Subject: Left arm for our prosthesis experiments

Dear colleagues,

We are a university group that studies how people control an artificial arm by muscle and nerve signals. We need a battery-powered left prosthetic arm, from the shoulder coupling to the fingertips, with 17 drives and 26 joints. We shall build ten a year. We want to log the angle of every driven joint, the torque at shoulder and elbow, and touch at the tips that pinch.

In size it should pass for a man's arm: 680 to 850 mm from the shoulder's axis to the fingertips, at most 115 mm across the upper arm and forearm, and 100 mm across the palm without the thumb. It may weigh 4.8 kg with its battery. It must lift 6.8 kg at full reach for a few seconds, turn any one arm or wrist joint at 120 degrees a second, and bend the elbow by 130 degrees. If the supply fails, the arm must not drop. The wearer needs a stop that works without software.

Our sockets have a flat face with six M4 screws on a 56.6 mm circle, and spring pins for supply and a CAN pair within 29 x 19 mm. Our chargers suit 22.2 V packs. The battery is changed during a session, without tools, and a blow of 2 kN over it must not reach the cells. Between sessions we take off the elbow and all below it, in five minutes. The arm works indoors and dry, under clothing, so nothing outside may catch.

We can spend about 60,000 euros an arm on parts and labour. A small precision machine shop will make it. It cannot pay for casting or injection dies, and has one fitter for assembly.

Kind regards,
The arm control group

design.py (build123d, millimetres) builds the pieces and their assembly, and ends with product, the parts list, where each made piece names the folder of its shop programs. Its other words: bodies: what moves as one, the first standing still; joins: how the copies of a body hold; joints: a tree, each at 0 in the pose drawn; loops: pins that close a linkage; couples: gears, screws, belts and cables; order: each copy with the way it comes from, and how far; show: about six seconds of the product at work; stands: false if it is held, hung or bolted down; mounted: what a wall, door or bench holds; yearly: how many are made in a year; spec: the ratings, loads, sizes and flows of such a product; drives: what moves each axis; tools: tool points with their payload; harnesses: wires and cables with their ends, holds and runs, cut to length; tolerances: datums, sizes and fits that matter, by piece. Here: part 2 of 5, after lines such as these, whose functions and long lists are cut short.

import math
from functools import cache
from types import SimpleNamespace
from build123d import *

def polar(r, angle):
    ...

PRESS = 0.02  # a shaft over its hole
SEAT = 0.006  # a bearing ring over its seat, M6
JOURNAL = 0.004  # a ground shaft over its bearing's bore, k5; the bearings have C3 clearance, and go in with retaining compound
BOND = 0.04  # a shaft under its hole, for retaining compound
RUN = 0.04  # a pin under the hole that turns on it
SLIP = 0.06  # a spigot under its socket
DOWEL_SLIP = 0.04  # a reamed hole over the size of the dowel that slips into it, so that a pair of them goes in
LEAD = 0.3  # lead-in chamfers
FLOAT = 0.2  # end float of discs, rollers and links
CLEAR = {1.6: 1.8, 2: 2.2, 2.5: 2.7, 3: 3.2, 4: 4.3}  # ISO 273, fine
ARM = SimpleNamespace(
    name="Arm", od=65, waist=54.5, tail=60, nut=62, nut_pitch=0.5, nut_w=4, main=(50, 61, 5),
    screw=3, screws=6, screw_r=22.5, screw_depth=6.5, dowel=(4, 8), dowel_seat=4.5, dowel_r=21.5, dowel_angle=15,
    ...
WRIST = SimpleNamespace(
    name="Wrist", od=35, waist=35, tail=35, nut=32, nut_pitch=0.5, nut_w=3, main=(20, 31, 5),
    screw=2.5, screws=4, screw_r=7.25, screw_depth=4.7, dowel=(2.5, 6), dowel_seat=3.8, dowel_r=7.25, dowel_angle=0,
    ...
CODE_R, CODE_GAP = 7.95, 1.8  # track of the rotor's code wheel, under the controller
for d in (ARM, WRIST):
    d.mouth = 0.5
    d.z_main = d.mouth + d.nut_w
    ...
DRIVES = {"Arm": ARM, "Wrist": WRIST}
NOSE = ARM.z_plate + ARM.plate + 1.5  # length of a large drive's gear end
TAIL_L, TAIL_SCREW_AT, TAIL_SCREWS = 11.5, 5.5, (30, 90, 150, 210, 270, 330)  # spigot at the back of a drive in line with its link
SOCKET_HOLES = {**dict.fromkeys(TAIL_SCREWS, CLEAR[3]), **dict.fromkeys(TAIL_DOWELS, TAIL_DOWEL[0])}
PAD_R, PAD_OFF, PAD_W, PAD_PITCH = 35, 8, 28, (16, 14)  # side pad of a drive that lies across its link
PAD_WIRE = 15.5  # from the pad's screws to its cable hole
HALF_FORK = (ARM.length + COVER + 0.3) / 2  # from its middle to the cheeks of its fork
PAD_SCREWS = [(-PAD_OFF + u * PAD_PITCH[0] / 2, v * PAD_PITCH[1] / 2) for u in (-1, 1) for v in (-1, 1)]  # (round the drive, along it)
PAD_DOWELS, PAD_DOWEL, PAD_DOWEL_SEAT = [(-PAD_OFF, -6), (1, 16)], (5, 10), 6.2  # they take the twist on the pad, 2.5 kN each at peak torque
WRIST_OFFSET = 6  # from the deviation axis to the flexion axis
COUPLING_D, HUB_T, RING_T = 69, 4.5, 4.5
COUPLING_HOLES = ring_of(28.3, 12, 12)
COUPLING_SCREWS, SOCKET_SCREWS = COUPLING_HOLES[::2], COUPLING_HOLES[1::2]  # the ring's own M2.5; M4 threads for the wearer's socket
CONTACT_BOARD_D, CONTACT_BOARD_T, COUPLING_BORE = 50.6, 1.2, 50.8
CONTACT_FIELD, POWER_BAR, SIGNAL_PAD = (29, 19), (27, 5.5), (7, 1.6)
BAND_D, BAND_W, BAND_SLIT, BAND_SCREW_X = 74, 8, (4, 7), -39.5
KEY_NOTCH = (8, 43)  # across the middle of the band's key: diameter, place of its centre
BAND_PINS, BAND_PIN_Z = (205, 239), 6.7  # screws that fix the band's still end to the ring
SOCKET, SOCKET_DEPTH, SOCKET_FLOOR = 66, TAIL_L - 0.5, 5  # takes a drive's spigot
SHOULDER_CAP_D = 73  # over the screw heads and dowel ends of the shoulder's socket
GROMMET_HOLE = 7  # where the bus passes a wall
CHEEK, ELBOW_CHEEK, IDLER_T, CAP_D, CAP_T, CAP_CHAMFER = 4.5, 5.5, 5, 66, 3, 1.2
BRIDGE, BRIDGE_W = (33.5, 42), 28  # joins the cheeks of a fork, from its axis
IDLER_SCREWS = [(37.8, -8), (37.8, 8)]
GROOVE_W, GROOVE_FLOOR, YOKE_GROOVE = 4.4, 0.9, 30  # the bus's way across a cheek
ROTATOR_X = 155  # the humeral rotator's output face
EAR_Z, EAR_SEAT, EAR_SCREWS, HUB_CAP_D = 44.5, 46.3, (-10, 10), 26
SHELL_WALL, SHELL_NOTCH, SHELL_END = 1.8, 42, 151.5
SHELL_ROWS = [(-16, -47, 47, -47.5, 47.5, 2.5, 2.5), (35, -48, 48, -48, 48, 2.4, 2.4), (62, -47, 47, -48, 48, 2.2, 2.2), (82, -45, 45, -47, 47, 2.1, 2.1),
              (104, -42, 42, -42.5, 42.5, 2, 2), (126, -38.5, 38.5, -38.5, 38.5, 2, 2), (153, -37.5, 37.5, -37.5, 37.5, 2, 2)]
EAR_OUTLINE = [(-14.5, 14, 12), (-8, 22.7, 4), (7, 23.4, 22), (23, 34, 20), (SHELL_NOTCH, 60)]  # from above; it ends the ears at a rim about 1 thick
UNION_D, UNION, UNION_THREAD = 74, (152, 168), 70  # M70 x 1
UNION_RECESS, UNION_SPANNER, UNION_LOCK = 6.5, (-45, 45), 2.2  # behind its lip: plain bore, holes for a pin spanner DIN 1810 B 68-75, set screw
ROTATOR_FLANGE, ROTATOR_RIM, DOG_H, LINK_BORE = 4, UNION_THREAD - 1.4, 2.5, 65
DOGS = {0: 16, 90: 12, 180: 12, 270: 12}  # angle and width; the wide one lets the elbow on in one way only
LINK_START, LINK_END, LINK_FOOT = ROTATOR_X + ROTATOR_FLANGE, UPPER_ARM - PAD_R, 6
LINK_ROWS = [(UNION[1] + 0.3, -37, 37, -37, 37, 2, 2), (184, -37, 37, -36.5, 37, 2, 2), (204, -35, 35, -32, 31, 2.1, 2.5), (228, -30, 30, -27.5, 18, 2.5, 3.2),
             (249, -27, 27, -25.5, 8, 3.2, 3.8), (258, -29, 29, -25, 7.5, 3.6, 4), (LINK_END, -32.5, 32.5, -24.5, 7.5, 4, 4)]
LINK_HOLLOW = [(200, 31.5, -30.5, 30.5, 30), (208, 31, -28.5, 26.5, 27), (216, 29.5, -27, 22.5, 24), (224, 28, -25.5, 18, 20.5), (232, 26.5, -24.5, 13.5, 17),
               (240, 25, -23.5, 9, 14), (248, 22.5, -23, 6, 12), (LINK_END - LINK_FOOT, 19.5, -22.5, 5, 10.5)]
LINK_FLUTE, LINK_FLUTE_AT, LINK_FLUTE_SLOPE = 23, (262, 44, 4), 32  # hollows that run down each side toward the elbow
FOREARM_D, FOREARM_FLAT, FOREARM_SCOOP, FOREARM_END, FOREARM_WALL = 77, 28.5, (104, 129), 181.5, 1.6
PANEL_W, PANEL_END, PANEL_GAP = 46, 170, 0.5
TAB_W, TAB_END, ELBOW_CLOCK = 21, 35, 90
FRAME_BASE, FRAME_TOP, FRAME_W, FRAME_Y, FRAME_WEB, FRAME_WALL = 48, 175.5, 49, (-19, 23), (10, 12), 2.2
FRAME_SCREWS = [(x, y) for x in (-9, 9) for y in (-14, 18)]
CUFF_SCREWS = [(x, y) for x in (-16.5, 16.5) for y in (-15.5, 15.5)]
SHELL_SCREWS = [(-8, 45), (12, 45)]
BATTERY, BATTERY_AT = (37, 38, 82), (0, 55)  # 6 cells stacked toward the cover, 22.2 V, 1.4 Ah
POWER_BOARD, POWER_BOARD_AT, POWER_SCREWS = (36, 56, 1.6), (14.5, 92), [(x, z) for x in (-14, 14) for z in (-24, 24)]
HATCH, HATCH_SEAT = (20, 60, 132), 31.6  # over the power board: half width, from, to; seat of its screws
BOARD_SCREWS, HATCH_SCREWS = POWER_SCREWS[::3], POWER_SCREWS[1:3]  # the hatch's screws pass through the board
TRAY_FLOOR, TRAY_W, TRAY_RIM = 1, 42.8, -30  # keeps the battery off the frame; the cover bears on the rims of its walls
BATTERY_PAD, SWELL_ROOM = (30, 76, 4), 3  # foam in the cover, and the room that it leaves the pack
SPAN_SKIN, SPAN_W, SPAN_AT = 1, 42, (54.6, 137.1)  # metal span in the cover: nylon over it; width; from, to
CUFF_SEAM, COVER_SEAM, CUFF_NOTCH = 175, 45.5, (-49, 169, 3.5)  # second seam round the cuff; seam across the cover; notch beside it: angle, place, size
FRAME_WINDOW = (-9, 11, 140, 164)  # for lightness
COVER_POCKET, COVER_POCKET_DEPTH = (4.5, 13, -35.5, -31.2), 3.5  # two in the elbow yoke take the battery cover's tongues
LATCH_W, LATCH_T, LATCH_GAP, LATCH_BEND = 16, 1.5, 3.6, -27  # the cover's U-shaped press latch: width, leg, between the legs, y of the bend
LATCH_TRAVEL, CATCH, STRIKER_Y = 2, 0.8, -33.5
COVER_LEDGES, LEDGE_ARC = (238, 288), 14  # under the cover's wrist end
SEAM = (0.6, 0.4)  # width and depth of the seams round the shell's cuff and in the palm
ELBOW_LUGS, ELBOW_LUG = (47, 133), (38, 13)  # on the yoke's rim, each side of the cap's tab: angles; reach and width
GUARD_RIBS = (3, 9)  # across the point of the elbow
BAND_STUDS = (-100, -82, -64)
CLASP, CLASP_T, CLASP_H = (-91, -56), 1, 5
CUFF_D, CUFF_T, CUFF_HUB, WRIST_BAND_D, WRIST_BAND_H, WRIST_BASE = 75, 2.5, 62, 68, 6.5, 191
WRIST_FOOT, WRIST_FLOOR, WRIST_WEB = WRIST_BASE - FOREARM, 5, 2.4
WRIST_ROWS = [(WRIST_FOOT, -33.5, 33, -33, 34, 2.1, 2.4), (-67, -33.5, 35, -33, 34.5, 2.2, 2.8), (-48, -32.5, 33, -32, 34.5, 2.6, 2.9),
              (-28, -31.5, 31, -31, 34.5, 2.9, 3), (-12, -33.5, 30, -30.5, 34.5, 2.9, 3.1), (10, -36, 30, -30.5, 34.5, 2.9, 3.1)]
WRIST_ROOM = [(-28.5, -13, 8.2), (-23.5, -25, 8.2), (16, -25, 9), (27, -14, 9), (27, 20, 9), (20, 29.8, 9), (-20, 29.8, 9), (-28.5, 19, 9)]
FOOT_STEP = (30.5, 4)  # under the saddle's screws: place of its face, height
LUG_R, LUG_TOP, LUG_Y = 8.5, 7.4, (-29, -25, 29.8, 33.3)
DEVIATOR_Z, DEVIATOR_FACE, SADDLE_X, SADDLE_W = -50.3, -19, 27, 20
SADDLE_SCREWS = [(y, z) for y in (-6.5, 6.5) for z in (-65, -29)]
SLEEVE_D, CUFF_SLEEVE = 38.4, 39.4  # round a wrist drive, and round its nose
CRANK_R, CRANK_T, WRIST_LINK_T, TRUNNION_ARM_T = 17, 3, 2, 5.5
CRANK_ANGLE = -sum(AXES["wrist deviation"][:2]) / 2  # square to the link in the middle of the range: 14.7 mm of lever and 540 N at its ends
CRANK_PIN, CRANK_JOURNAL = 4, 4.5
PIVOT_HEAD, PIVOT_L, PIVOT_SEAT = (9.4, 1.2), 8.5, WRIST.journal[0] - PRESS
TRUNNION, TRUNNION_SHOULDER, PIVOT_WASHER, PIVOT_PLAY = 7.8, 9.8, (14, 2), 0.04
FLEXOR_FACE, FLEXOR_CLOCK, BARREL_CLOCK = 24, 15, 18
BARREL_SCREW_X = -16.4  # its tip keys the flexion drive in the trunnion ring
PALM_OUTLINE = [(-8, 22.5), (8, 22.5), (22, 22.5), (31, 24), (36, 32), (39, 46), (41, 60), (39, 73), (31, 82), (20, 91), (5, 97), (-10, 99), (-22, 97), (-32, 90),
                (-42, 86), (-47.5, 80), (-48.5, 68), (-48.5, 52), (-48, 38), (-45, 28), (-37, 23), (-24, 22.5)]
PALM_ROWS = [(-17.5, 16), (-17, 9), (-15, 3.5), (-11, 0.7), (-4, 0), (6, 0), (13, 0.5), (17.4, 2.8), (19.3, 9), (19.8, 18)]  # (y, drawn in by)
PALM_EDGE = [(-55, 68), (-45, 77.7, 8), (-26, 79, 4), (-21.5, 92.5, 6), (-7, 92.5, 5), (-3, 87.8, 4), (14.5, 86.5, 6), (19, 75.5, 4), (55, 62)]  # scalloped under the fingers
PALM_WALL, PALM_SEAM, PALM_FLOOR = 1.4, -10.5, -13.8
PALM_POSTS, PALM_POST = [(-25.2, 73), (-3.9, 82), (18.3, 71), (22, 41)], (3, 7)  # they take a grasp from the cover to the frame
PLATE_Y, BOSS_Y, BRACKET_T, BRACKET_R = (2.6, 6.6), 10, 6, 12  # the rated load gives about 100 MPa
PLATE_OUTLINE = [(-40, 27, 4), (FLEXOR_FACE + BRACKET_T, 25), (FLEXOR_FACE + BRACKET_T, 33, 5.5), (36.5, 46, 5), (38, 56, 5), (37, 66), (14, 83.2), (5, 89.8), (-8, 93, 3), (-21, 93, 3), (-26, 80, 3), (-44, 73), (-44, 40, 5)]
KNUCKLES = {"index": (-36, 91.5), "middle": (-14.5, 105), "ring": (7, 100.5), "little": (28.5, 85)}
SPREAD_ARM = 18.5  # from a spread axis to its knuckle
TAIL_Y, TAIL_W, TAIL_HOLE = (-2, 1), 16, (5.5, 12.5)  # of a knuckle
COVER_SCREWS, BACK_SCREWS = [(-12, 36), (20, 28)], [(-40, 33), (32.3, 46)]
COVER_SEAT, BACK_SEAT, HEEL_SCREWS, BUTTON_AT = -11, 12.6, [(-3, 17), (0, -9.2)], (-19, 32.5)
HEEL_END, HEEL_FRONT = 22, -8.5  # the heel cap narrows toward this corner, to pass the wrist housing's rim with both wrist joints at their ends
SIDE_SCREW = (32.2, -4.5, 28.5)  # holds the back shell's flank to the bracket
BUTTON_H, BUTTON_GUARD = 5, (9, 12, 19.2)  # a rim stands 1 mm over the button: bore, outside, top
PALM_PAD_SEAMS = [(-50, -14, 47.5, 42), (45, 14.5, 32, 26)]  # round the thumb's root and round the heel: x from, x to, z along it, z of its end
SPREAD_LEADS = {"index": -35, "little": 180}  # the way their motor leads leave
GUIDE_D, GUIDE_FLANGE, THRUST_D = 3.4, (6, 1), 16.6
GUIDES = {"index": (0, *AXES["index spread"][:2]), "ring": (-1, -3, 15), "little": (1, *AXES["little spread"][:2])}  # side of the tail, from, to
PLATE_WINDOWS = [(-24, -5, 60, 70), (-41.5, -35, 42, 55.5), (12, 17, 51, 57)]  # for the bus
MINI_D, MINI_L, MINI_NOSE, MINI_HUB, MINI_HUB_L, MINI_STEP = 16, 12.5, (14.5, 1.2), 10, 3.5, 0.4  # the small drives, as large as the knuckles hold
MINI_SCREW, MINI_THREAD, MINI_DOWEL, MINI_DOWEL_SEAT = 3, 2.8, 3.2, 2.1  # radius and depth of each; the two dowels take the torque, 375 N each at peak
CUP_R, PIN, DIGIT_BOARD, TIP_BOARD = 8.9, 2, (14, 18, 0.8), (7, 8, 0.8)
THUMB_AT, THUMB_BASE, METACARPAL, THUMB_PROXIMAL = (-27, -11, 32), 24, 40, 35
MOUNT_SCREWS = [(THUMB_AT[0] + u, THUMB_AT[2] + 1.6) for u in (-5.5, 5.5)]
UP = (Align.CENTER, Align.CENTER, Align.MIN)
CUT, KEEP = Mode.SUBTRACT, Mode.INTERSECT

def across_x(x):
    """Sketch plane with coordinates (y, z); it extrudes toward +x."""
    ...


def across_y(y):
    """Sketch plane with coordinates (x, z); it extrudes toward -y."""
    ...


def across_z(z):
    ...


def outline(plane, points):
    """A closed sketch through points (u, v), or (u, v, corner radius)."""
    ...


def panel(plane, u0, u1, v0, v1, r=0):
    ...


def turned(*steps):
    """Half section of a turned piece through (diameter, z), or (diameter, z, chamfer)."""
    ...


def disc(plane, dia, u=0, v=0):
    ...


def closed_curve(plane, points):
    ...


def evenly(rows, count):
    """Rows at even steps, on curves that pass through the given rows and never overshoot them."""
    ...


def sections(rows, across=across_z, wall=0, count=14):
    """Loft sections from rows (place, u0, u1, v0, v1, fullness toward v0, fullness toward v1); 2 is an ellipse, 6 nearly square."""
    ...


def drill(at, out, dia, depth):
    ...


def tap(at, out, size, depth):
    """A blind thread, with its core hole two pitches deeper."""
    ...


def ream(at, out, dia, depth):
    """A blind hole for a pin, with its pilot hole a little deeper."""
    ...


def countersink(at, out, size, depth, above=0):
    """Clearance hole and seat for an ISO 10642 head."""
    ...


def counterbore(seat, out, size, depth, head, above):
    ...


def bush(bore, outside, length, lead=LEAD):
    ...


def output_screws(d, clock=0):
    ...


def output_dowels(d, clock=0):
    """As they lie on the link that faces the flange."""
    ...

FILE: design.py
@cache
def make_code_wheel(size):
    """The rotor is read by light, so that it and the joint's magnet leave each other alone; the track lies on the raised rim."""
    d = DRIVES[size]
    bore, hub, web, top = d.journal[0] + BOND, d.journal[0] + 2, d.z_shaft, d.z_board - CODE_GAP
    with BuildPart() as wheel:
        revolve(turned((bore, web - 1), (hub, web - 1), (hub, web - 0.1), (2 * CODE_R + 2, web - 0.1), (2 * CODE_R + 2, top), (d.magnet + 2.4, top),
                       (d.magnet + 0.8, web + 0.1), (bore, web + 0.1)), Axis.Z)
    return wheel.part


# ================================================================ shoulder coupling: z points out of the first drive's output face
@cache
def make_coupling_hub():
    spigot = ARM.pilot - SLIP
    with BuildPart() as hub:
        revolve(turned((32, -ARM.pilot_h), (spigot, -ARM.pilot_h, LEAD), (spigot, 0), (COUPLING_D - 0.2, 0, 0.5), (COUPLING_D - 0.2, HUB_T), (32, HUB_T)), Axis.Z)
        for x, y in output_screws(ARM):
            countersink((x, y, HUB_T - 0.1), (0, 0, 1), 3, HUB_T, 1)
        for x, y in output_dowels(ARM):
            drill((x, y, HUB_T), (0, 0, 1), ARM.dowel[0] + DOWEL_SLIP, HUB_T)
        for size, places in ((2.5, COUPLING_SCREWS), (4, SOCKET_SCREWS)):
            for x, y in places:
                drill((x, y, HUB_T), (0, 0, 1), size, HUB_T)
    return hub.part


@cache
def make_coupling_ring():
    """The wearer's socket is drawn onto its face by six M4 screws on a 56.6 circle, which pass on into the hub."""
    with BuildPart() as ring:
        with BuildSketch() as face:
            Circle(COUPLING_D / 2)
            Circle(COUPLING_BORE / 2, mode=CUT)
            with Locations(COUPLING_HOLES):
                Circle(4.6)
            fillet([v for v in face.vertices() if abs(math.hypot(v.X, v.Y) - COUPLING_BORE / 2) < 0.01], 1.6)
        extrude(amount=RING_T)
        drill((0, 0, 0), (0, 0, -1), COUPLING_BORE, CONTACT_BOARD_T)
        for size, places in ((2.5, COUPLING_SCREWS), (4, SOCKET_SCREWS)):
            for x, y in places:
                counterbore((x, y, RING_T - 2.5), (0, 0, 1), size, RING_T, 5, 3)
        for angle in BAND_PINS:
            tap((*polar(COUPLING_D / 2, angle), BAND_PIN_Z - HUB_T), (*polar(1, angle), 0), 2, 4.5)
    return ring.part


@cache
def make_coupling_band():
    """Screwed and clamped to the ring; its key clocks the wearer's socket."""
    with BuildPart() as band:
        with BuildSketch() as face:
            Circle(BAND_D / 2)
            add(panel(Plane.XY, -44, -25, -1.5, 16, 1))
            add(panel(Plane.XY, 25, 40, -14.5, 14.5, 1))
            fillet([v for v in face.vertices() if abs(math.hypot(v.X, v.Y) - BAND_D / 2) < 0.01], 1.6)
            add(disc(Plane.XY, *KEY_NOTCH), mode=CUT)
            Circle(COUPLING_D / 2, mode=CUT)
            add(panel(Plane.XY, -50, -25, *BAND_SLIT), mode=CUT)
        extrude(amount=BAND_W)
        drill((BAND_SCREW_X, 16, BAND_W / 2), (0, 1, 0), CLEAR[3], 10)
        drill((BAND_SCREW_X, BAND_SLIT[0], BAND_W / 2), (0, 1, 0), 3, 7)
        for angle in BAND_PINS:
            drill((*polar(BAND_D / 2, angle), BAND_PIN_Z - 0.5), (*polar(1, angle), 0), CLEAR[2], 3)
    return band.part


@cache
def make_contact_board():
    with BuildPart() as board:
        Cylinder(CONTACT_BOARD_D / 2, CONTACT_BOARD_T, align=UP)
    return board.part


@cache
def make_contact_insulator():
    with BuildPart() as plate:
        with BuildSketch():
            Circle(19.5)
            add(panel(Plane.XY, -17, 0, -15.5, 15.5, 1.5))
            RectangleRounded(*CONTACT_FIELD, 1.1, mode=CUT)
        extrude(amount=1.5)
    return plate.part


@cache
def make_contact(size):
    with BuildPart() as contact:
        with BuildSketch():
            RectangleRounded(*size, 0.4)
        extrude(amount=1)
    return contact.part


# ================================================================ shoulder and upper arm: x runs from the shoulder's centre to the elbow
@cache
def make_shoulder_bracket():
    """Joins the back of the flexion drive to the pad of the abduction drive"""
    top = SOCKET_FLOOR + SOCKET_DEPTH
    with BuildPart() as bracket:
        revolve(turned((0, 0), (SOCKET, 0, 1.5), (SOCKET, top, 0.5), (ARM.tail, top, 0.5), (ARM.tail, SOCKET_FLOOR), (ARM.back, SOCKET_FLOOR),
                       (ARM.back, SOCKET_FLOOR - 1), (0, SOCKET_FLOOR - 1)), Axis.Z)
        for u, v in PAD_SCREWS:
            countersink((-u, v, SOCKET_FLOOR - 1), (0, 0, 1), 4, SOCKET_FLOOR)
        for u, v in PAD_DOWELS:
            drill((-u, -v, SOCKET_FLOOR), (0, 0, 1), PAD_DOWEL[0] + DOWEL_SLIP, SOCKET_FLOOR)
        drill((PAD_OFF, -PAD_WIRE, SOCKET_FLOOR), (0, 0, 1), GROMMET_HOLE, SOCKET_FLOOR)
        for angle, dia in SOCKET_HOLES.items():
            drill((*polar(SOCKET / 2, angle + 90), SOCKET_FLOOR + TAIL_SCREW_AT), (*polar(1, angle + 90), 0), dia, 4)
    return bracket.part


@cache
def make_shoulder_cap():
    """One of two halves that lie over the flexion drive's waist, and over the heads on the bracket's socket"""
    start, seat, end = NOSE + 0.2, ARM.length - TAIL_SCREW_AT + 3.4, ARM.length + SOCKET_FLOOR - 2.3
    waist, socket_bore, heads = ARM.waist + 0.2, SOCKET + 0.2, SOCKET + 4
    with BuildPart() as cap:
        revolve(Rot(0, 0, 0.2) * turned((waist, start), (ARM.od, start), (SHOULDER_CAP_D, start + 27), (SHOULDER_CAP_D, end, 1.5), (socket_bore, end), (socket_bore, seat),
                                        (heads, seat), (heads, start + 27), (ARM.od - 3.5, start + 2), (waist, start + 2)), Axis.Z, 179.6)
    return cap.part


def grommet(hole, length):
    """Lines a cable hole"""
    bore = hole - 1.6
    with BuildPart() as liner:
        revolve(turned((bore, -0.6, LEAD), (hole + 1, -0.6), (hole + 1, 0), (hole - 0.1, 0), (hole - 0.1, length), (bore, length, LEAD)), Axis.Z)
    return liner.part


@cache
def make_shoulder_grommet():
    return grommet(GROMMET_HOLE, SOCKET_FLOOR - 1)


@cache
def make_wrist_grommet():
    return grommet(WRIST.pilot, WRIST_WEB - WRIST.pilot_h - FLOAT)


@cache
def make_upper_arm_yoke():
    """Cheek on the abduction drive's output, bridge, two rails and the humeral rotator's socket"""
    seat, top, rail = ROTATOR_X - ARM.length, HALF_FORK + CHEEK, SOCKET / 2 - 3.5
    with BuildPart() as yoke:
        extrude(outline(across_y(BRIDGE_W / 2), [(0, HALF_FORK), (BRIDGE[0], HALF_FORK), (BRIDGE[0], -HALF_FORK), (BRIDGE[1] + 3, -HALF_FORK), (BRIDGE[1] + 3, -rail, 3.2),
                                                 (seat, -rail), (seat, rail), (BRIDGE[1], rail, 4), (BRIDGE[1], top, 3), (0, top)]), BRIDGE_W)
        extrude(panel(across_y(BRIDGE_W), BRIDGE[1] - 1, seat - 3, 4 - rail, rail - 4, 5.5), 2 * BRIDGE_W, mode=CUT)
        extrude(disc(across_z(HALF_FORK), 56), CHEEK)
        extrude(disc(across_z(HALF_FORK), ARM.pilot - SLIP), -ARM.pilot_h)
        extrude(disc(across_x(seat - 3), SOCKET), 3 + SOCKET_DEPTH)
        drill((seat + SOCKET_DEPTH, 0, 0), (1, 0, 0), ARM.tail, SOCKET_DEPTH)
        drill((seat, 0, 0), (1, 0, 0), 36, 3)
        for angle, dia in SOCKET_HOLES.items():
            drill((seat + TAIL_SCREW_AT, *polar(SOCKET / 2, angle)), (0, *polar(1, angle)), dia, 4)
        drill((0, 0, top), (0, 0, 1), 10, CHEEK + ARM.pilot_h)
        extrude(panel(across_z(HALF_FORK + GROOVE_FLOOR).rotated((0, 0, YOKE_GROOVE)), 0, 36, -GROOVE_W / 2, GROOVE_W / 2), CHEEK, mode=CUT)
        for x, y in output_screws(ARM, 90):
            countersink((x, y, top), (0, 0, 1), 3, CHEEK)
        for x, y in output_dowels(ARM, 90):
            drill((x, y, top), (0, 0, 1), ARM.dowel[0] + DOWEL_SLIP, CHEEK)
        for x in EAR_SCREWS:
            drill((x, 0, top), (0, 0, 1), 3, CHEEK + ARM.pilot_h)
        for x, y in IDLER_SCREWS:
            tap((x, y, -HALF_FORK), (0, 0, -1), 4, 8)
    return yoke.part


@cache
def make_idler_cheek():
    """Second cheek of the forks at shoulder and elbow; z = 0 is its inner face"""
    with BuildPart() as cheek:
        with BuildSketch() as face:
            Circle(CAP_D / 2 - 2)
            add(panel(Plane.XY, 0, BRIDGE[1] + 1.5, -BRIDGE_W / 2, BRIDGE_W / 2, 2))
            fillet([v for v in face.vertices() if 20 < v.X < 30], 5)
        extrude(amount=IDLER_T)
        with BuildSketch():
            Circle(CAP_D / 2 - 5)
            Circle(13, mode=CUT)
        extrude(amount=IDLER_T - 2, mode=CUT)
        drill((0, 0, 0), (0, 0, -1), ARM.journal[1] - SEAT, ARM.journal[2])
        drill((0, 0, 0), (0, 0, -1), 13, IDLER_T)
        for x, y in IDLER_SCREWS:
            countersink((x, y, IDLER_T), (0, 0, 1), 4, IDLER_T)
        for x in EAR_SCREWS:
            drill((x, 0, IDLER_T), (0, 0, 1), 3, IDLER_T)
    return cheek.part


@cache
def make_hub_cap():
    """Between a cheek and the ear of the shell, over the bus's turn."""
    high = EAR_Z - HALF_FORK - IDLER_T
    with BuildPart() as cap:
        revolve(turned((0, 2), (10, 2), (10, 0), (HUB_CAP_D, 0), (HUB_CAP_D, high, 0.5), (0, high)), Axis.Z)
        for x in EAR_SCREWS:
            drill((x, 0, high), (0, 0, 1), CLEAR[3], high)
    return cap.part


@cache
def make_upper_arm_shell():
    with BuildPart() as room:
        loft(sections(SHELL_ROWS, across_x, SHELL_WALL))
        for side, z in ((1, EAR_Z - IDLER_T + CHEEK), (-1, -EAR_Z)):
            extrude(disc(across_z(z), HUB_CAP_D + 2), 6 * side, mode=CUT)
        extrude(disc(across_x(SHELL_END - 4), 90), 10, mode=CUT)  # collar that rests on the rotator
    with BuildPart() as shell:
        loft(sections(SHELL_ROWS, across_x))
        edge = [*EAR_OUTLINE, (SHELL_END, 60)]
        extrude(outline(across_z(-60), edge + [(x, -y, *r) for x, y, *r in reversed(edge)]), 120, mode=KEEP)
        add(room.part, mode=CUT)
        extrude(outline(across_y(60), [(-40, -43.2), (SHELL_NOTCH, -43.2, 41), (SHELL_NOTCH, 43.2, 41), (-40, 43.2)]), 120, mode=CUT)
        drill((SHELL_END, 0, 0), (1, 0, 0), ARM.od + 0.4, 6)
        for x in EAR_SCREWS:
            for side in (1, -1):
                counterbore((x, 0, side * EAR_SEAT), (0, 0, side), 3, 6, 6.4, 4)
    return shell.part


@cache
def make_union_ring():
    """Draws the elbow module onto the rotator's flange: tightened to 35 N m with a pin spanner, and locked by a set screw on the flange's rim."""
    lip, end = ROTATOR_X - UNION[0], UNION[1] - UNION[0]
    with BuildPart() as ring:
        revolve(turned((ARM.od + 0.8, 0), (UNION_D, 0, 0.5), (UNION_D, end, 0.5), (UNION_THREAD, end), (UNION_THREAD, lip + UNION_RECESS),
                       (UNION_THREAD + 0.2, lip + UNION_RECESS), (UNION_THREAD + 0.2, lip), (ARM.od + 0.8, lip)), Axis.Z)
        for angle in UNION_SPANNER:
            drill((*polar(UNION_D / 2, angle), lip + UNION_RECESS / 2), (*polar(1, angle), 0), 5, 2.5)
        drill((UNION_D / 2, 0, lip + UNION_LOCK), (1, 0, 0), 3, 2.5)
    return ring.part


@cache
def make_rotator_flange():
    """Four dogs pass the torque to the elbow link, and four arcs between them centre its bore"""
    spigot, rim, top, relief = ARM.pilot - SLIP, ROTATOR_RIM, ROTATOR_FLANGE + DOG_H, 4.4
    with BuildPart() as flange:
        revolve(turned((32, -ARM.pilot_h), (spigot, -ARM.pilot_h, LEAD), (spigot, 0), (rim, 0), (rim, top), (58, top), (58, ROTATOR_FLANGE), (32, ROTATOR_FLANGE)), Axis.Z)
        with BuildSketch(across_z(ROTATOR_FLANGE)):
            Circle(rim)
            Circle((LINK_BORE - SLIP) / 2, mode=CUT)
            for angle, width in DOGS.items():
                with PolarLocations(rim / 2, 1, angle):
                    Rectangle(20, width + 2 * relief)
                    Rectangle(20, width - SLIP, mode=CUT)
        extrude(amount=DOG_H, mode=CUT)
        for x, y in output_screws(ARM):
            countersink((x, y, ROTATOR_FLANGE), (0, 0, 1), 3, ROTATOR_FLANGE)
        for x, y in output_dowels(ARM):
            drill((x, y, ROTATOR_FLANGE), (0, 0, 1), ARM.dowel[0] + DOWEL_SLIP, ROTATOR_FLANGE)
    return flange.part


@cache
def make_elbow_link():
    neck = UNION[1] + 0.3
    with BuildPart() as link:
        loft(sections(LINK_ROWS, across_x))
        x, y, z = LINK_FLUTE_AT
        with Locations((x, y, z), (x, -y, z)):
            Cylinder(LINK_FLUTE, 190, rotation=(0, 90 + LINK_FLUTE_SLOPE, 0), mode=CUT)
        extrude(disc(across_x(LINK_START), UNION_THREAD), neck - LINK_START - 2)
        extrude(disc(across_x(neck), UNION_THREAD - 1.6), -2)
        drill((LINK_START, 0, 0), (-1, 0, 0), LINK_BORE, 32)
        for x, half, z0, z1, r in LINK_HOLLOW:
            extrude(panel(across_x(x), -half, half, z0, z1, r), LINK_START - x, mode=CUT)
        with BuildSketch(across_x(LINK_START)):
            for angle, width in DOGS.items():
                with PolarLocations(LINK_BORE / 2, 1, angle):
                    Rectangle(10, width)
        extrude(amount=DOG_H + 0.3, mode=CUT)
        for z, y in PAD_DOWELS:
            ream((LINK_END, y, z), (1, 0, 0), PAD_DOWEL[0] + DOWEL_SLIP, PAD_DOWEL[1] - PAD_DOWEL_SEAT + 0.3)
        for z, y in PAD_SCREWS:
            drill((LINK_END, y, z), (1, 0, 0), CLEAR[4], LINK_FOOT)
        drill((LINK_END, PAD_WIRE, -PAD_OFF), (1, 0, 0), 7, LINK_FOOT)
    return link.part


# ================================================================ forearm: z runs from the elbow to the wrist, x to the elbow's point
@cache
def make_elbow_yoke():
    outer = -HALF_FORK - ELBOW_CHEEK
    with BuildPart() as yoke:
        with BuildSketch(across_y(-HALF_FORK)) as cheek:
            Circle(CAP_D / 2 + 2)
            add(outline(Plane.XY, [(-24, 0), (24, 0), (24, 30), (BRIDGE_W / 2 + 4, BRIDGE[1]), (-BRIDGE_W / 2 - 4, BRIDGE[1]), (-24, 30)]))
            for angle in ELBOW_LUGS:
                with PolarLocations(ELBOW_LUG[0] - 4, 1, angle):
                    Rectangle(8, ELBOW_LUG[1])
            fillet([v for v in cheek.vertices() if v.Y > 1 and abs(math.hypot(v.X, v.Y) - CAP_D / 2 - 2) < 0.01], 2.1)
        extrude(amount=ELBOW_CHEEK)
        with BuildSketch(across_y(outer)):
            for angle in ELBOW_LUGS:
                with PolarLocations(ELBOW_LUG[0] - 2.6, 1, angle):
                    RectangleRounded(3.2, ELBOW_LUG[1] - 2.4, 1.3)
        extrude(amount=-1.2, mode=CUT)
        extrude(panel(across_y(HALF_FORK), -BRIDGE_W / 2, BRIDGE_W / 2, *BRIDGE), 2 * HALF_FORK)
        extrude(disc(across_y(-HALF_FORK), ARM.pilot - SLIP), -ARM.pilot_h)
        drill((0, outer, 0), (0, -1, 0), 28, ELBOW_CHEEK + ARM.pilot_h)
        extrude(panel(across_y(-HALF_FORK - GROOVE_FLOOR), -GROOVE_W / 2, GROOVE_W / 2, 0, TAB_END - 1, 2.1), ELBOW_CHEEK, mode=CUT)
        drill((0, -HALF_FORK - 2.85, BRIDGE[1]), (0, 0, 1), 3.8, 11)
        extrude(panel(across_z(BRIDGE[1]), -3, 3, outer + 0.7, -HALF_FORK + 8, 2.1), -6, mode=CUT)
        x0, x1, y0, y1 = COVER_POCKET
        for side in (1, -1):
            extrude(panel(across_z(BRIDGE[1]), side * x0, side * x1, y0, y1, 1.3), -COVER_POCKET_DEPTH, mode=CUT)
        for x, z in output_screws(ARM, ELBOW_CLOCK):
            drill((x, outer, z), (0, -1, 0), CLEAR[3], ELBOW_CHEEK)
        for x, z in output_dowels(ARM, ELBOW_CLOCK):
            drill((x, outer, z), (0, -1, 0), ARM.dowel[0] + DOWEL_SLIP, ELBOW_CHEEK)
        for x, y in FRAME_SCREWS:
            countersink((x, y, BRIDGE[0]), (0, 0, -1), 4, 10)
        for z, x in IDLER_SCREWS:
            tap((x, HALF_FORK, z), (0, 1, 0), 4, 8)
    return yoke.part


@cache
def make_elbow_cap():
    """Its tab covers the bus on the way to the forearm."""
    with BuildPart() as cap:
        with BuildSketch() as face:
            Circle(CAP_D / 2)
            add(panel(Plane.XY, -TAB_W / 2, TAB_W / 2, 0, TAB_END, 1.5))
            fillet([v for v in face.vertices() if v.Y > 1 and abs(math.hypot(v.X, v.Y) - CAP_D / 2) < 0.01], 1.6)
        extrude(amount=CAP_T)
        chamfer(cap.edges().group_by(Axis.Z)[-1], CAP_CHAMFER)
        for x, y in output_screws(ARM, ELBOW_CLOCK):
            countersink((x, y, CAP_T), (0, 0, 1), 3, CAP_T)
    return cap.part


@cache
def make_forearm_frame():
    """An I-beam with the battery on one side of its web and the power board on the other"""
    half, y0, y1 = FRAME_W / 2, *FRAME_Y
    inner = half - FRAME_WALL
    room = [(-17.8, FRAME_BASE, 4.2), (inner, FRAME_BASE, 4.2), (inner, FRAME_TOP, 4.2), (-inner, FRAME_TOP, 4.2), (-inner, 66, 10)]
    with BuildPart() as frame:
        extrude(outline(across_y(y1), [(-18.5, BRIDGE[1]), (half, BRIDGE[1]), (half, FOREARM_END), (-half, FOREARM_END), (-half, 66, 10)]), y1 - y0)
        extrude(outline(across_y(FRAME_WEB[0]), room), 40, mode=CUT)
        extrude(outline(across_y(FRAME_WEB[1]), room), -40, mode=CUT)
        extrude(panel(across_y(y1), -inner, inner, POWER_BOARD_AT[1] + 30, FRAME_TOP, 4.2), 40, mode=CUT)
        extrude(panel(across_y(y1), -10, 10, FRAME_BASE, 64, 4.2), 40, mode=CUT)
        for x, z in POWER_SCREWS:
            extrude(disc(across_y(POWER_BOARD_AT[0]), 5, x, POWER_BOARD_AT[1] + z), 3)
            drill((x, POWER_BOARD_AT[0], POWER_BOARD_AT[1] + z), (0, 1, 0), 2, 6)
        drill((0, 0, FOREARM_END), (0, 0, 1), WRIST.od + 0.5, FOREARM_END - FRAME_TOP)
        for x, y in CUFF_SCREWS:
            drill((x, y, FOREARM_END), (0, 0, 1), 3, 10)
        for x, y in FRAME_SCREWS:
            drill((x, y, BRIDGE[1]), (0, 0, -1), 4, 7)
        extrude(panel(across_x(-half), *FRAME_WINDOW, 4.2), FRAME_W, mode=CUT)
        for y, z in SHELL_SCREWS:
            tap((half, y, z), (1, 0, 0), 2.5, 5)
    return frame.part


def forearm_body(wall):
    """A cylinder with two flats that run out in scoops below the cuff."""
    flat, (low, high) = FOREARM_FLAT - wall, FOREARM_SCOOP
    with BuildPart() as body:
        extrude(disc(across_z(BRIDGE[1]), FOREARM_D - 2 * wall), FOREARM_END - BRIDGE[1])
        for side in (1, -1):
            extrude(outline(across_y(50), [(side * flat, 0), (side * flat, low + 10 + wall / 3, 30), (side * (flat + 20), 2 * high - low - 10 + wall / 3), (side * 60, 0)]), 100, mode=CUT)
    return body.part


def forearm_seam(z):
    groove = FOREARM_D - 2 * SEAM[1]
    return turned((groove, z), (FOREARM_D + 1, z), (FOREARM_D + 1, z + SEAM[0]), (groove, z + SEAM[0]))


def battery_window(grow):
    half = PANEL_W / 2 + grow
    edge = [(half - 1.5, BRIDGE[1] - 5), (half - 1.5, 101 - grow), (half + 2, 101 - grow), (half + 2, 133 + grow), (half, 133 + grow), (half, PANEL_END + grow, 3)]
    return outline(across_y(0), edge + [(-p[0], *p[1:]) for p in reversed(edge)])


def hatch_window(grow):
    half, start, end = HATCH
    return panel(across_y(0), -half - grow, half + grow, start - grow, end + grow, 3 + grow)


@cache
def make_forearm_shell():
    edge, inside = PANEL_END + PANEL_GAP, FOREARM_D - 2 * FOREARM_WALL
    with BuildPart() as room:
        add(forearm_body(FOREARM_WALL))
        extrude(panel(across_z(0), -40, -PANEL_W / 2 + 1, -40, -21), FOREARM_SCOOP[0] - 5, mode=CUT)  # stiffens the post beside the battery
        extrude(panel(across_z(0), -40, -PANEL_W / 2 + 1, -25.5, -21), FOREARM_SCOOP[1] + 10, mode=CUT)
        extrude(panel(across_z(edge), -LATCH_W / 2 - 1, LATCH_W / 2 + 1, -40, STRIKER_Y), 5, mode=CUT)  # striker for the cover's latch
    with BuildPart() as shell:
        add(forearm_body(0))
        add(room.part, mode=CUT)
        extrude(battery_window(PANEL_GAP), 50, mode=CUT)
        ledge = turned((inside - 4, edge - 3.5), (inside - 0.4, edge - 3.5), (inside - 0.4, edge + 0.5), (inside + 1, edge + 0.5), (inside + 1, edge + 4), (inside - 4, edge + 4))
        for angle in COVER_LEDGES:
            revolve(Rot(0, 0, angle) * ledge, Axis.Z, LEDGE_ARC)
        extrude(outline(across_x(-5), [(-40, edge), (STRIKER_Y - 2.6, edge), (-40, edge + 4.5)]), 10, mode=CUT)  # lets a fingertip at the latch
        for z in (edge - 0.2, CUFF_SEAM):
            revolve(forearm_seam(z), Axis.Z, mode=CUT)
        angle, z, notch = CUFF_NOTCH
        drill((*polar(FOREARM_D / 2, angle), z), (*polar(1, angle), 0), notch, 0.6)
        extrude(hatch_window(PANEL_GAP), -50, mode=CUT)
        extrude(outline(across_x(-12), [(-36, 30), (36, 30), (25, 66, 20), (12, 96, 11), (-12, 96, 11), (-25.5, 65), (-36, 65)]), -30, mode=CUT)  # takes the elbow link at full flexion
        extrude(panel(across_y(50), -BRIDGE_W / 2 - 0.4, BRIDGE_W / 2 + 0.4, 30, BRIDGE[1] + 2), 20, mode=CUT)
        with BuildSketch(across_y(25)):  # guard over the point of the elbow
            add(outline(Plane.XY, [(FRAME_W / 2 + 0.3, 46), (FRAME_W / 2 + 0.3, 22), (33, -7), (38, -8, 1), (38.5, 6, 12), (FOREARM_FLAT, 29, 10), (FOREARM_FLAT, 46)]))
            with Locations([(38.5 - z / 6, z) for z in GUARD_RIBS]):
                Circle(1.4)
            Circle(ARM.od / 2 + 3, mode=CUT)
        extrude(amount=50)
        extrude(panel(across_x(FRAME_W / 2), -14, 18, BRIDGE[1], 50), FOREARM_FLAT - FRAME_W / 2 - 0.5)
        for y, z in SHELL_SCREWS:
            countersink((FOREARM_FLAT, y, z), (1, 0, 0), 2.5, 5)
        for side in (1, -1):  # ribs that centre the cuff on the frame
            for y in (-10, 10):
                extrude(panel(across_z(FOREARM_END), side * (FRAME_W / 2 + 0.2), side * 36.2, y - 0.8, y + 0.8), -6)
    return shell.part


def battery_arch(start, half):
    """Section of the arch over the pack: it bears on the tray's rims, and has a recess for the foam pad."""
    recess, floor = BATTERY_PAD[0] / 2 + 0.5, FRAME_WEB[0] - TRAY_FLOOR - BATTERY[1] - SWELL_ROOM
    edge = [(recess, floor), (recess + 2, TRAY_RIM), (half, TRAY_RIM), (half, -45)]
    return outline(across_z(start), edge + [(-x, y) for x, y in reversed(edge)])


@cache
def make_battery_span():
    """Takes a blow over the battery to the tray's walls: 51 MPa in its middle at 2 kN, and 150 MPa at the edge of the recess"""
    start, end = SPAN_AT
    with BuildPart() as span:
        extrude(battery_arch(start, SPAN_W / 2), end - start)
        add(forearm_body(SPAN_SKIN + 0.05), mode=KEEP)
    return span.part


@cache
def make_battery_cover():
    """A nylon skin with a pocket for the metal span. Only the foam pad touches the pack's face.
    Two tongues hook into the elbow yoke; at the wrist end a latch catches under the shell, and lets go at a push of 6 N."""
    face, end = FRAME_WEB[0] - TRAY_FLOOR - BATTERY[1], BATTERY_AT[1] + BATTERY[2] + 0.3
    (x0, x1, y0, y1), tip = COVER_POCKET, BRIDGE[1] - COVER_POCKET_DEPTH + 0.5
    bend, barb = PANEL_END - LATCH_T - LATCH_GAP / 2, PANEL_END + PANEL_GAP + CATCH
    with BuildPart() as room:
        add(forearm_body(FOREARM_WALL))
        extrude(battery_arch(BATTERY_AT[1] - 2, 30), end - BATTERY_AT[1] + 4, mode=CUT)
        for side in (1, -1):
            extrude(panel(across_y(face + 6), side * 11.2, side * 12.8, end, end + 2), 26, mode=CUT)
            extrude(outline(across_x(side * x0), [(-40, BRIDGE[1]), (y1, BRIDGE[1]), (y1, BRIDGE[1] + 2), (-40, BRIDGE[1] + 14)]), side * (x1 - x0), mode=CUT)
    with BuildPart() as pocket:
        add(forearm_body(SPAN_SKIN))
        extrude(panel(across_z(SPAN_AT[0] - 0.1), -SPAN_W / 2 - 0.6, SPAN_W / 2 + 0.6, -45, TRAY_RIM + 1), SPAN_AT[1] - SPAN_AT[0] + 0.2, mode=KEEP)
    with BuildPart() as latch:
        with BuildSketch(across_x(-LATCH_W / 2)):
            with Locations((LATCH_BEND - 10, bend)):
                SlotCenterToCenter(20, LATCH_GAP + 2 * LATCH_T)
                SlotCenterToCenter(20, LATCH_GAP, mode=CUT)
            add(outline(Plane.XY, [(STRIKER_Y + 0.1, PANEL_END), (STRIKER_Y + 0.1, barb), (STRIKER_Y + 0.7, barb), (STRIKER_Y + 3.5, PANEL_END)]))
        extrude(amount=LATCH_W)
        add(forearm_body(0.1), mode=KEEP)
    with BuildPart() as cover:
        add(forearm_body(0))
        extrude(battery_window(0), 50, mode=KEEP)
        add(pocket.part, mode=CUT)
        add(room.part, mode=CUT)
        extrude(panel(across_y(0), -LATCH_W / 2 - PANEL_GAP, LATCH_W / 2 + PANEL_GAP, PANEL_END - LATCH_T - LATCH_TRAVEL, PANEL_END), 50, mode=CUT)
        add(latch.part)
        revolve(forearm_seam(COVER_SEAM), Axis.Z, mode=CUT)
        for side in (1, -1):
            tongue = [(y0 + 0.2, BRIDGE[1]), (y0 + 0.2, tip + 0.8), (y0 + 0.7, tip), (y1 - 1.4, tip), (y1 - 0.3, BRIDGE[1])]
            extrude(outline(across_x(side * (x0 + 1)), tongue), side * (x1 - x0 - 2))
    return cover.part


@cache
def make_board_hatch():
    """Opens on the power board, its fuses and its plugs"""
    with BuildPart() as room:
        add(forearm_body(1.5 * FOREARM_WALL))
        for x, z in HATCH_SCREWS:
            for y, dia in ((POWER_BOARD_AT[0] + POWER_BOARD[2], 5.4), (HATCH_SEAT - 3, 9)):
                extrude(disc(across_y(y), dia, -x, POWER_BOARD_AT[1] + z), -30, mode=CUT)
    with BuildPart() as hatch:
        add(forearm_body(0))
        extrude(hatch_window(0), -50, mode=KEEP)
        add(room.part, mode=CUT)
        for x, z in HATCH_SCREWS:
            counterbore((-x, HATCH_SEAT, POWER_BOARD_AT[1] + z), (0, 1, 0), 2, 20, 4.4, 8)
    return hatch.part


@cache
def make_battery_tray():
    """Its walls stand higher than the pack, and pass the cover's load to the frame's web"""
    half, inside, web = TRAY_W / 2, BATTERY[0] / 2 + 0.4, FRAME_WEB[0]
    with BuildPart() as tray:
        start, length = across_z(BATTERY_AT[1] + 0.5), BATTERY[2] - 2
        extrude(panel(start, -half, half, TRAY_RIM + FLOAT, web), length)
        extrude(panel(start, BATTERY_AT[0] - inside, BATTERY_AT[0] + inside, TRAY_RIM - 5, web - TRAY_FLOOR, 2.5), length, mode=CUT)
        extrude(panel(across_y(web), -half - 1, -17.5, FRAME_BASE, 69), 45, mode=CUT)  # clears the frame's slanted corner
        for side in (1, -1):  # stops for the pack's elbow end
            stop = BATTERY_AT[1] - 0.3
            extrude(outline(across_x(side * 10.5), [(web, stop - 4), (web - 9, stop - 1.6), (web - 9, stop), (web - TRAY_FLOOR, stop), (web - TRAY_FLOOR, stop + 2), (web, stop + 2)]), side * 6)
    return tray.part


@cache
def make_battery():
    with BuildPart() as pack:
        Box(*BATTERY, align=UP)
        fillet(pack.edges(), 3)
    return pack.part


@cache
def make_battery_pad():
    with BuildPart() as pad:
        Box(*BATTERY_PAD, align=UP)
    return pad.part


@cache
def make_power_board():
    with BuildPart() as board:
        with BuildSketch():
            Rectangle(*POWER_BOARD[:2])
            with Locations(POWER_SCREWS):
                Circle(CLEAR[2] / 2, mode=CUT)
        extrude(amount=POWER_BOARD[2])
    return board.part


@cache
def make_cuff_plate():
    """Ends the forearm, and holds the wrist rotator in its hub."""
    top, stop = WRIST_BASE - FOREARM_END - 0.6, WRIST_BASE - FOREARM_END - WRIST.z_ring
    with BuildPart() as plate:
        revolve(turned((WRIST.od, 0), (CUFF_D, 0), (CUFF_D, CUFF_T, 0.8), (CUFF_HUB - SLIP, CUFF_T), (CUFF_HUB - SLIP, top, LEAD),
                       (WRIST.nose, top, LEAD), (WRIST.nose, stop), (WRIST.od, stop)), Axis.Z)
        with BuildSketch(across_z(top)):
            Circle(CUFF_HUB / 2 - 2.6)
            Circle(CUFF_SLEEVE / 2, mode=CUT)
        extrude(amount=CUFF_T - top, mode=CUT)
        for x, y in CUFF_SCREWS:
            drill((x, y, CUFF_T), (0, 0, 1), CLEAR[3], CUFF_T)
        for angle in BAND_STUDS:
            drill((*polar(CUFF_HUB / 2, angle), CUFF_T + WRIST_BAND_H / 2), (*polar(1, angle), 0), 2, 3)
    return plate.part


@cache
def make_wrist_band():
    high = WRIST_BAND_H
    with BuildPart() as band:
        revolve(turned((CUFF_HUB, 0, LEAD), (WRIST_BAND_D, 0), (WRIST_BAND_D, high, LEAD), (CUFF_HUB, high)), Axis.Z)
        for angle in BAND_STUDS:
            drill((*polar(WRIST_BAND_D / 2, angle), high / 2), (*polar(1, angle), 0), CLEAR[2], 4)
    return band.part

@cache
def make_band_clasp():
    inside, outside = WRIST_BAND_D, WRIST_BAND_D + 2 * CLASP_T
    with BuildPart() as clasp:
        revolve(Rot(0, 0, CLASP[0]) * turned((inside, 0), (outside, 0), (outside, CLASP_H), (inside, CLASP_H)), Axis.Z, CLASP[1] - CLASP[0])
        for angle in BAND_STUDS[1:]:
            drill((*polar(outside / 2, angle), CLASP_H / 2), (*polar(1, angle), 0), CLEAR[2], 2)
    return clasp.part


# ================================================================ wrist: the origin is on the deviation axis, which runs along y
@cache
def make_wrist_housing():
    floor, (front, *_, back) = WRIST_FOOT + WRIST_FLOOR, LUG_Y
    with BuildPart() as housing:
        loft(sections(WRIST_ROWS, count=12))
        with BuildSketch(across_y(50)):  # the rim, and the two lugs that rise from it
            add(outline(Plane.XY, [(-45, -90), (45, -90), (45, -24), (13, -20, 6), (LUG_R - 0.6, LUG_TOP, 7), (-LUG_R + 0.3, LUG_TOP, 8), (-10, -13, 4.5), (-24, -12, 9), (-31, -4), (-45, -4)]))
        extrude(amount=100, mode=KEEP)
        extrude(outline(across_z(floor), WRIST_ROOM), 100, mode=CUT)
        extrude(panel(across_y(front), -40, 40, -22, 20), 10, mode=CUT)
        extrude(panel(across_y(back), -40, 40, -22, 20), -10, mode=CUT)
        drill((0, 40, 0), (0, 1, 0), WRIST.journal[1] - SEAT, 80)
        drill((1, -40, -35), (0, -1, 0), 3, 20)  # for oiling the crank
        drill((0, 0, floor), (0, 0, 1), WRIST.pilot, WRIST_FLOOR)
        for x, y in output_dowels(WRIST, 90):
            drill((x, y, floor), (0, 0, 1), WRIST.dowel[0] + DOWEL_SLIP, WRIST_FLOOR)
        for x, y in output_screws(WRIST):
            drill((x, y, floor), (0, 0, 1), CLEAR[2.5], WRIST_FLOOR)
        extrude(outline(across_z(floor), [(-27, -10.5, 8.5), (11, -10.5, 8.5), (11, 10.5, 8.5), (-27, 10.5, 8.5)]), WRIST_WEB - WRIST_FLOOR, mode=CUT)  # for the screw heads and the bus
        extrude(panel(across_z(WRIST_FOOT), FOOT_STEP[0], 40, -40, 40), FOOT_STEP[1], mode=CUT)
        for y, z in SADDLE_SCREWS:
            counterbore((saddle_seat(z), y, z), (1, 0, 0), 2.5, 8, 5, 10)
    return housing.part


def saddle_seat(z):
    return SADDLE_X + (5.5 if z < DEVIATOR_Z else 1.5)


@cache
def make_deviator_saddle():
    """Bonded round the deviation drive against its shoulder, screwed to the housing's wall"""
    low, high = SADDLE_SCREWS[0][1] - 3.5, SADDLE_SCREWS[1][1] + 3
    with BuildPart() as saddle:
        with BuildSketch(across_y(DEVIATOR_FACE + WRIST.z_ring + SADDLE_W)) as face:
            add(disc(Plane.XY, SLEEVE_D, 0, DEVIATOR_Z))
            add(outline(Plane.XY, [(5, low), (SADDLE_X, low), (SADDLE_X, high), (SADDLE_X - 4.5, high), (SADDLE_X - 4.5, -41, 3.2), (5, -41)]))
            fillet([v for v in face.vertices() if abs(v.Y + 41) < 0.01 and v.X < 18], 3.2)
            add(disc(Plane.XY, WRIST.od, 0, DEVIATOR_Z), mode=CUT)
        extrude(amount=SADDLE_W)
        for y, z in SADDLE_SCREWS:
            tap((SADDLE_X, y, z), (1, 0, 0), 2.5, 5.2)
    return saddle.part


@cache
def make_deviator_crank():
    with BuildPart() as crank:
        with BuildSketch():
            Circle(11)
            add(outline(Plane.XY, [polar(11, 66), polar(11, -66), (CRANK_R + 1.6, -3.6), (CRANK_R + 1.6, 3.6)]))
            add(disc(Plane.XY, 7.9, CRANK_R))
        extrude(amount=CRANK_T)
        drill((CRANK_R, 0, CRANK_T), (0, 0, 1), CRANK_PIN, CRANK_T)
        drill((0, 0, CRANK_T), (0, 0, 1), WRIST.pilot, CRANK_T)
        for x, y in output_dowels(WRIST):
            drill((x, y, CRANK_T), (0, 0, 1), WRIST.dowel[0] + DOWEL_SLIP, CRANK_T)
        for x, y in output_screws(WRIST):
            countersink((x, y, CRANK_T), (0, 0, 1), 2.5, CRANK_T)
    return crank.part


def flat_link(length, width, eye, hole, thickness, neck=None):
    """neck: a smaller width next to the eyes."""
    half = [(0, neck / 2), (5.5, neck / 2), (10, width / 2)] if neck else [(0, width / 2)]
    edge = half + [(length - x, y) for x, y in reversed(half)]
    with BuildPart() as link:
        with BuildSketch():
            add(outline(Plane.XY, edge + [(x, -y) for x, y in reversed(edge)]))
            with Locations((0, 0), (length, 0)):
                Circle(eye / 2)
                Circle(hole / 2, mode=CUT)
        extrude(amount=thickness)
    return link.part


@cache
def make_wrist_link():
    """With the crank and the trunnion ring's arm it makes a parallelogram."""
    return flat_link(-DEVIATOR_Z, 5, 7.5, CRANK_JOURNAL + RUN, WRIST_LINK_T)


@cache
def make_wrist_link_pin(seat):
    top, shank, head = WRIST_LINK_T + FLOAT, CRANK_PIN + 1.5 * PRESS, CRANK_JOURNAL + 0.9
    with BuildPart() as pin:
        revolve(turned((0, 0.1 - seat), (shank, 0.1 - seat, 0.2), (shank, 0), (CRANK_JOURNAL, 0), (CRANK_JOURNAL, top), (head, top), (head, top + 0.5, 0.2), (0, top + 0.5)), Axis.Z)
    return pin.part


@cache
def make_wrist_pivot_pin():
    """Its shoulder holds the bearing's inner ring; an M3 thread in its head draws it out again."""
    shank, (head, high) = WRIST.journal[0] + JOURNAL, PIVOT_HEAD
    with BuildPart() as pin:
        revolve(turned((0, -PIVOT_L), (shank, -PIVOT_L, 0.5), (shank, 0), (7.2, 0), (7.2, LEAD), (head, LEAD), (head, LEAD + high, 0.4), (0, LEAD + high)), Axis.Z)
        tap((0, 0, LEAD + high), (0, 0, 1), 3, 4.5)
    return pin.part


@cache
def make_wrist_thrust_washer():
    return bush(TRUNNION + BOND, *PIVOT_WASHER, 0.2)


@cache
def make_trunnion_ring():
    """Bonded round the flexion drive; it hangs between the lugs, and its arm takes the link and the screw that keys the drive."""
    (x, z), face, edge = polar(CRANK_R, 180 - CRANK_ANGLE), DEVIATOR_FACE - CRANK_T, 4
    with BuildPart() as ring:
        extrude(outline(across_y(face + TRUNNION_ARM_T), [(0, z - edge), (0, WRIST_OFFSET + 3.2), (x - edge, WRIST_OFFSET + 3.2, 3.2), (x - edge, z - edge, 3.9)]), TRUNNION_ARM_T)
        drill((-8, 0, WRIST_OFFSET), (1, 0, 0), WRIST.od + 1, 16)
        extrude(disc(across_x(-8), SLEEVE_D, 0, WRIST_OFFSET), 16)
        extrude(panel(across_y(21), -8, 8, -5, 5), 21 - face)
        extrude(panel(across_y(0), -8, 0, z - edge, 0), -face)
        for dia, short in ((TRUNNION, 0.1), (TRUNNION_SHOULDER, PIVOT_WASHER[1] + PIVOT_PLAY)):
            extrude(disc(across_y(LUG_Y[2] - short), dia), LUG_Y[2] - LUG_Y[1] - 2 * short)
        drill((8, 0, WRIST_OFFSET), (1, 0, 0), WRIST.od, 16)
        ream((0, LUG_Y[0], 0), (0, -1, 0), PIVOT_SEAT, 10)
        ream((0, LUG_Y[3], 0), (0, 1, 0), PIVOT_SEAT, 10)
        drill((x, face, z), (0, -1, 0), CRANK_PIN, TRUNNION_ARM_T)
        drill((BARREL_SCREW_X, face, WRIST_OFFSET), (0, -1, 0), 2.5, TRUNNION_ARM_T)
    return ring.part


@cache
def make_barrel_guard():
    """Carries the palm's skin on over the flexion drive, under the thumb."""
    with BuildPart() as guard:
        with BuildSketch(across_x(-25.4)):
            Circle(WRIST.od / 2 + 2.5)
            Circle(WRIST.od / 2 + 0.05, mode=CUT)
            add(outline(Plane.XY, [(0, 4), (0, 30), (-30, 30), (-30, 4)]), mode=KEEP)
        extrude(amount=14)
    return guard.part


# ================================================================ palm
def spread_axis(finger):
    x, z = KNUCKLES[finger]
    return x, z - SPREAD_ARM


@cache
def make_palm_frame():
    """Plate for the digits and boards, with the bracket that sits on the flexion drive's output."""
    (front, back), outer = PLATE_Y, FLEXOR_FACE + BRACKET_T
    with BuildPart() as frame:
        extrude(outline(across_y(back), PLATE_OUTLINE), back - front)
        extrude(disc(across_x(FLEXOR_FACE), 2 * BRACKET_R), BRACKET_T)
        extrude(outline(across_x(FLEXOR_FACE), [(-8, 0), (BRACKET_R, 0), (BRACKET_R, 27), (back, 37), (back, 50), (front, 50), (-8, 32)]), BRACKET_T)
        for finger in ("index", "ring", "little"):
            x, z = spread_axis(finger)
            extrude(disc(across_y(BOSS_Y), 2 * CUP_R + 0.6, x, z), BOSS_Y - front)
            drill((x, BOSS_Y, z), (0, 1, 0), MINI_NOSE[0] + BOND, BOSS_Y)
        for finger, angle in SPREAD_LEADS.items():
            x, z = spread_axis(finger)
            drill((x, BOSS_Y, z), (0, 1, 0), MINI_D + BOND, BOSS_Y - front - MINI_NOSE[1])
            extrude(panel(Plane(across_y(7).location * Pos(x, z) * Rot(0, 0, angle)), 0, 11, -1.7, 1.7, 1.6), 10, both=True, mode=CUT)
        with BuildSketch(across_y(back)):
            for finger, (side, low, high) in GUIDES.items():
                start = math.degrees(math.atan2(-TAIL_HOLE[1], side * TAIL_HOLE[0])) - high
                with BuildLine(mode=Mode.PRIVATE) as swing:
                    CenterArc(spread_axis(finger), math.hypot(side * TAIL_HOLE[0], TAIL_HOLE[1]), start, high - low)
                SlotArc(swing.wire(), GUIDE_D + 2 * FLOAT)
        extrude(amount=back - front, mode=CUT)
        x, z = spread_axis("middle")
        extrude(disc(across_y(back + 1.5), MINI_HUB, x, z), back + 1.5 - front + MINI_STEP)
        for side in (1, -1):
            drill((x, BOSS_Y, z + side * MINI_SCREW), (0, 1, 0), 2, BOSS_Y)
        for window in PLATE_WINDOWS:
            extrude(panel(across_y(back), *window, 2.1), back - front, mode=CUT)
        for x, z in COVER_SCREWS + BACK_SCREWS:
            drill((x, back, z), (0, 1, 0), 2, back - front)
        for x, z in MOUNT_SCREWS:
            countersink((x, back, z), (0, 1, 0), 2.5, back - front)
        drill((outer, 0, 0), (1, 0, 0), WRIST.pilot, BRACKET_T)
        for y, z in output_dowels(WRIST, -FLEXOR_CLOCK):
            drill((outer, y, z), (1, 0, 0), WRIST.dowel[0] + DOWEL_SLIP, BRACKET_T)
        extrude(panel(Plane(across_x(outer).location * Rot(0, 0, -FLEXOR_CLOCK)), -1.6, 1.6, 0, 40), -2.6, mode=CUT)  # for the bus
        for y, z in output_screws(WRIST, -FLEXOR_CLOCK):
            countersink((outer, y, z), (1, 0, 0), 2.5, BRACKET_T)
        for y, z in (*HEEL_SCREWS, SIDE_SCREW[1:]):
            drill((outer, y, z), (1, 0, 0), 2, BRACKET_T)
    return frame.part


@cache
def make_heel_cap():
    """Covers the bracket's screws and the bus."""
    outer, half = FLEXOR_FACE + BRACKET_T, BRACKET_R + 0.5
    with BuildPart() as cap:
        extrude(outline(across_x(outer), [(-half, -half, BRACKET_R), (half, -half, BRACKET_R), (half, HEEL_END, 4), (HEEL_FRONT, HEEL_END, 4), (-half, 2, BRACKET_R)]), 3.5)
        fillet(cap.edges().group_by(Axis.X)[-1], 2.6)
        for y, z in HEEL_SCREWS:
            countersink((outer + 3.2, y, z), (1, 0, 0), 2, 4, 1)
    return cap.part


@cache
def palm_body(wall):
    """A cushion: the palm's outline, drawn in toward its front and its back."""
    middle, reach = Vector(-4, 60), Vector(45, 38)
    rows = [(y - wall * max(-1, min(1, y / 16)), inset + wall * (inset < 5)) for y, inset in PALM_ROWS]
    with BuildPart() as body:
        loft([closed_curve(across_y(y), [(x - inset * (x - middle.X) / reach.X, z - inset * (z - middle.Y) / reach.Y) for x, z in PALM_OUTLINE]) for y, inset in evenly(rows, 20)])
    return body.part


@cache
def palm_skin():
    """Both covers as one hollow body, open for fingers, thumb and wrist."""
    with BuildPart() as room:
        add(palm_body(PALM_WALL))
        extrude(panel(across_y(PALM_FLOOR), -99, 99, 0, 120), 10, mode=CUT)
        for (x, z), y, side in [(s, PLATE_Y[0], 1) for s in COVER_SCREWS] + [(s, PLATE_Y[1], -1) for s in BACK_SCREWS]:
            extrude(disc(across_y(y), 6.4, x, z), 30 * side, mode=CUT)
    with BuildPart() as skin:
        add(palm_body(0))
        add(room.part, mode=CUT)
        extrude(outline(across_y(9.4), [*PALM_EDGE, (55, 120), (-55, 120)]), 40, mode=CUT)
        extrude(panel(across_y(PLATE_Y[0]), -60, THUMB_AT[0] + 11.2, 0, THUMB_AT[2] + 11, 2), 30, mode=CUT)
        extrude(panel(across_y(-8), -11, 14, 0, 28, 2), 30, mode=CUT)
        extrude(panel(across_y(9), -11, 14, 0, 30, 2), -30, mode=CUT)
        extrude(panel(across_y(BRACKET_R + 0.4), FLEXOR_FACE - 0.4, FLEXOR_FACE + BRACKET_T + 0.4, 0, 28), BRACKET_R - PALM_SEAM + 0.4, mode=CUT)
    return skin.part


@cache
def make_palm_cover():
    with BuildPart() as seam:
        for x0, x1, z0, z1 in PALM_PAD_SEAMS:
            x2 = x1 + math.copysign(SEAM[0], x1 - x0)
            extrude(outline(across_y(PALM_SEAM), [(x0, z0), (x1, z0, 2), (x1, z1), (x2, z1), (x2, z0 + SEAM[0], 2 + SEAM[0]), (x0, z0 + SEAM[0])]), 10)
        add(Pos(0, SEAM[1], 0) * palm_body(0), mode=CUT)
    with BuildPart() as cover:
        add(palm_skin())
        with BuildSketch(across_y(PALM_SEAM - 0.15)):
            Rectangle(300, 300)
            with Locations(COVER_SCREWS):
                Circle(3.3, mode=CUT)
        extrude(amount=PALM_SEAM - PLATE_Y[1], mode=CUT)
        extrude(panel(across_y(PLATE_Y[1] - 1), -99, 99, 0, 120), -30, mode=CUT)
        with BuildSketch(across_y(PLATE_Y[0])):
            with Locations(PALM_POSTS):
                RectangleRounded(*PALM_POST, 1)
        extrude(amount=PLATE_Y[0] - PALM_FLOOR + 0.5)
        add(seam.part, mode=CUT)
        for x, z in COVER_SCREWS:
            counterbore((x, COVER_SEAT, z), (0, -1, 0), 2, 20, 4.2, 10)
    return cover.part


@cache
def make_back_shell():
    with BuildPart() as shell:
        add(palm_skin())
        extrude(panel(across_y(PALM_SEAM + 0.15), -99, 99, 0, 120), 30, mode=CUT)
        extrude(panel(across_y(9.4), -30, 25, 78, 120), 30, mode=CUT)
        for x, z in COVER_SCREWS:
            extrude(disc(across_y(PLATE_Y[1]), 6.6, x, z), 30, mode=CUT)
        for x, z in BACK_SCREWS:
            counterbore((x, BACK_SEAT, z), (0, 1, 0), 2, 20, 4.2, 10)
        extrude(disc(across_x(FLEXOR_FACE + BRACKET_T), 6, *SIDE_SCREW[1:]), 4.2)
        counterbore(SIDE_SCREW, (1, 0, 0), 2, 3, 4.2, 8)
        bore, outside, top = BUTTON_GUARD
        extrude(disc(across_y(top), outside, *BUTTON_AT), 4.2)
        drill((BUTTON_AT[0], 30, BUTTON_AT[1]), (0, 1, 0), bore, 17)
    return shell.part
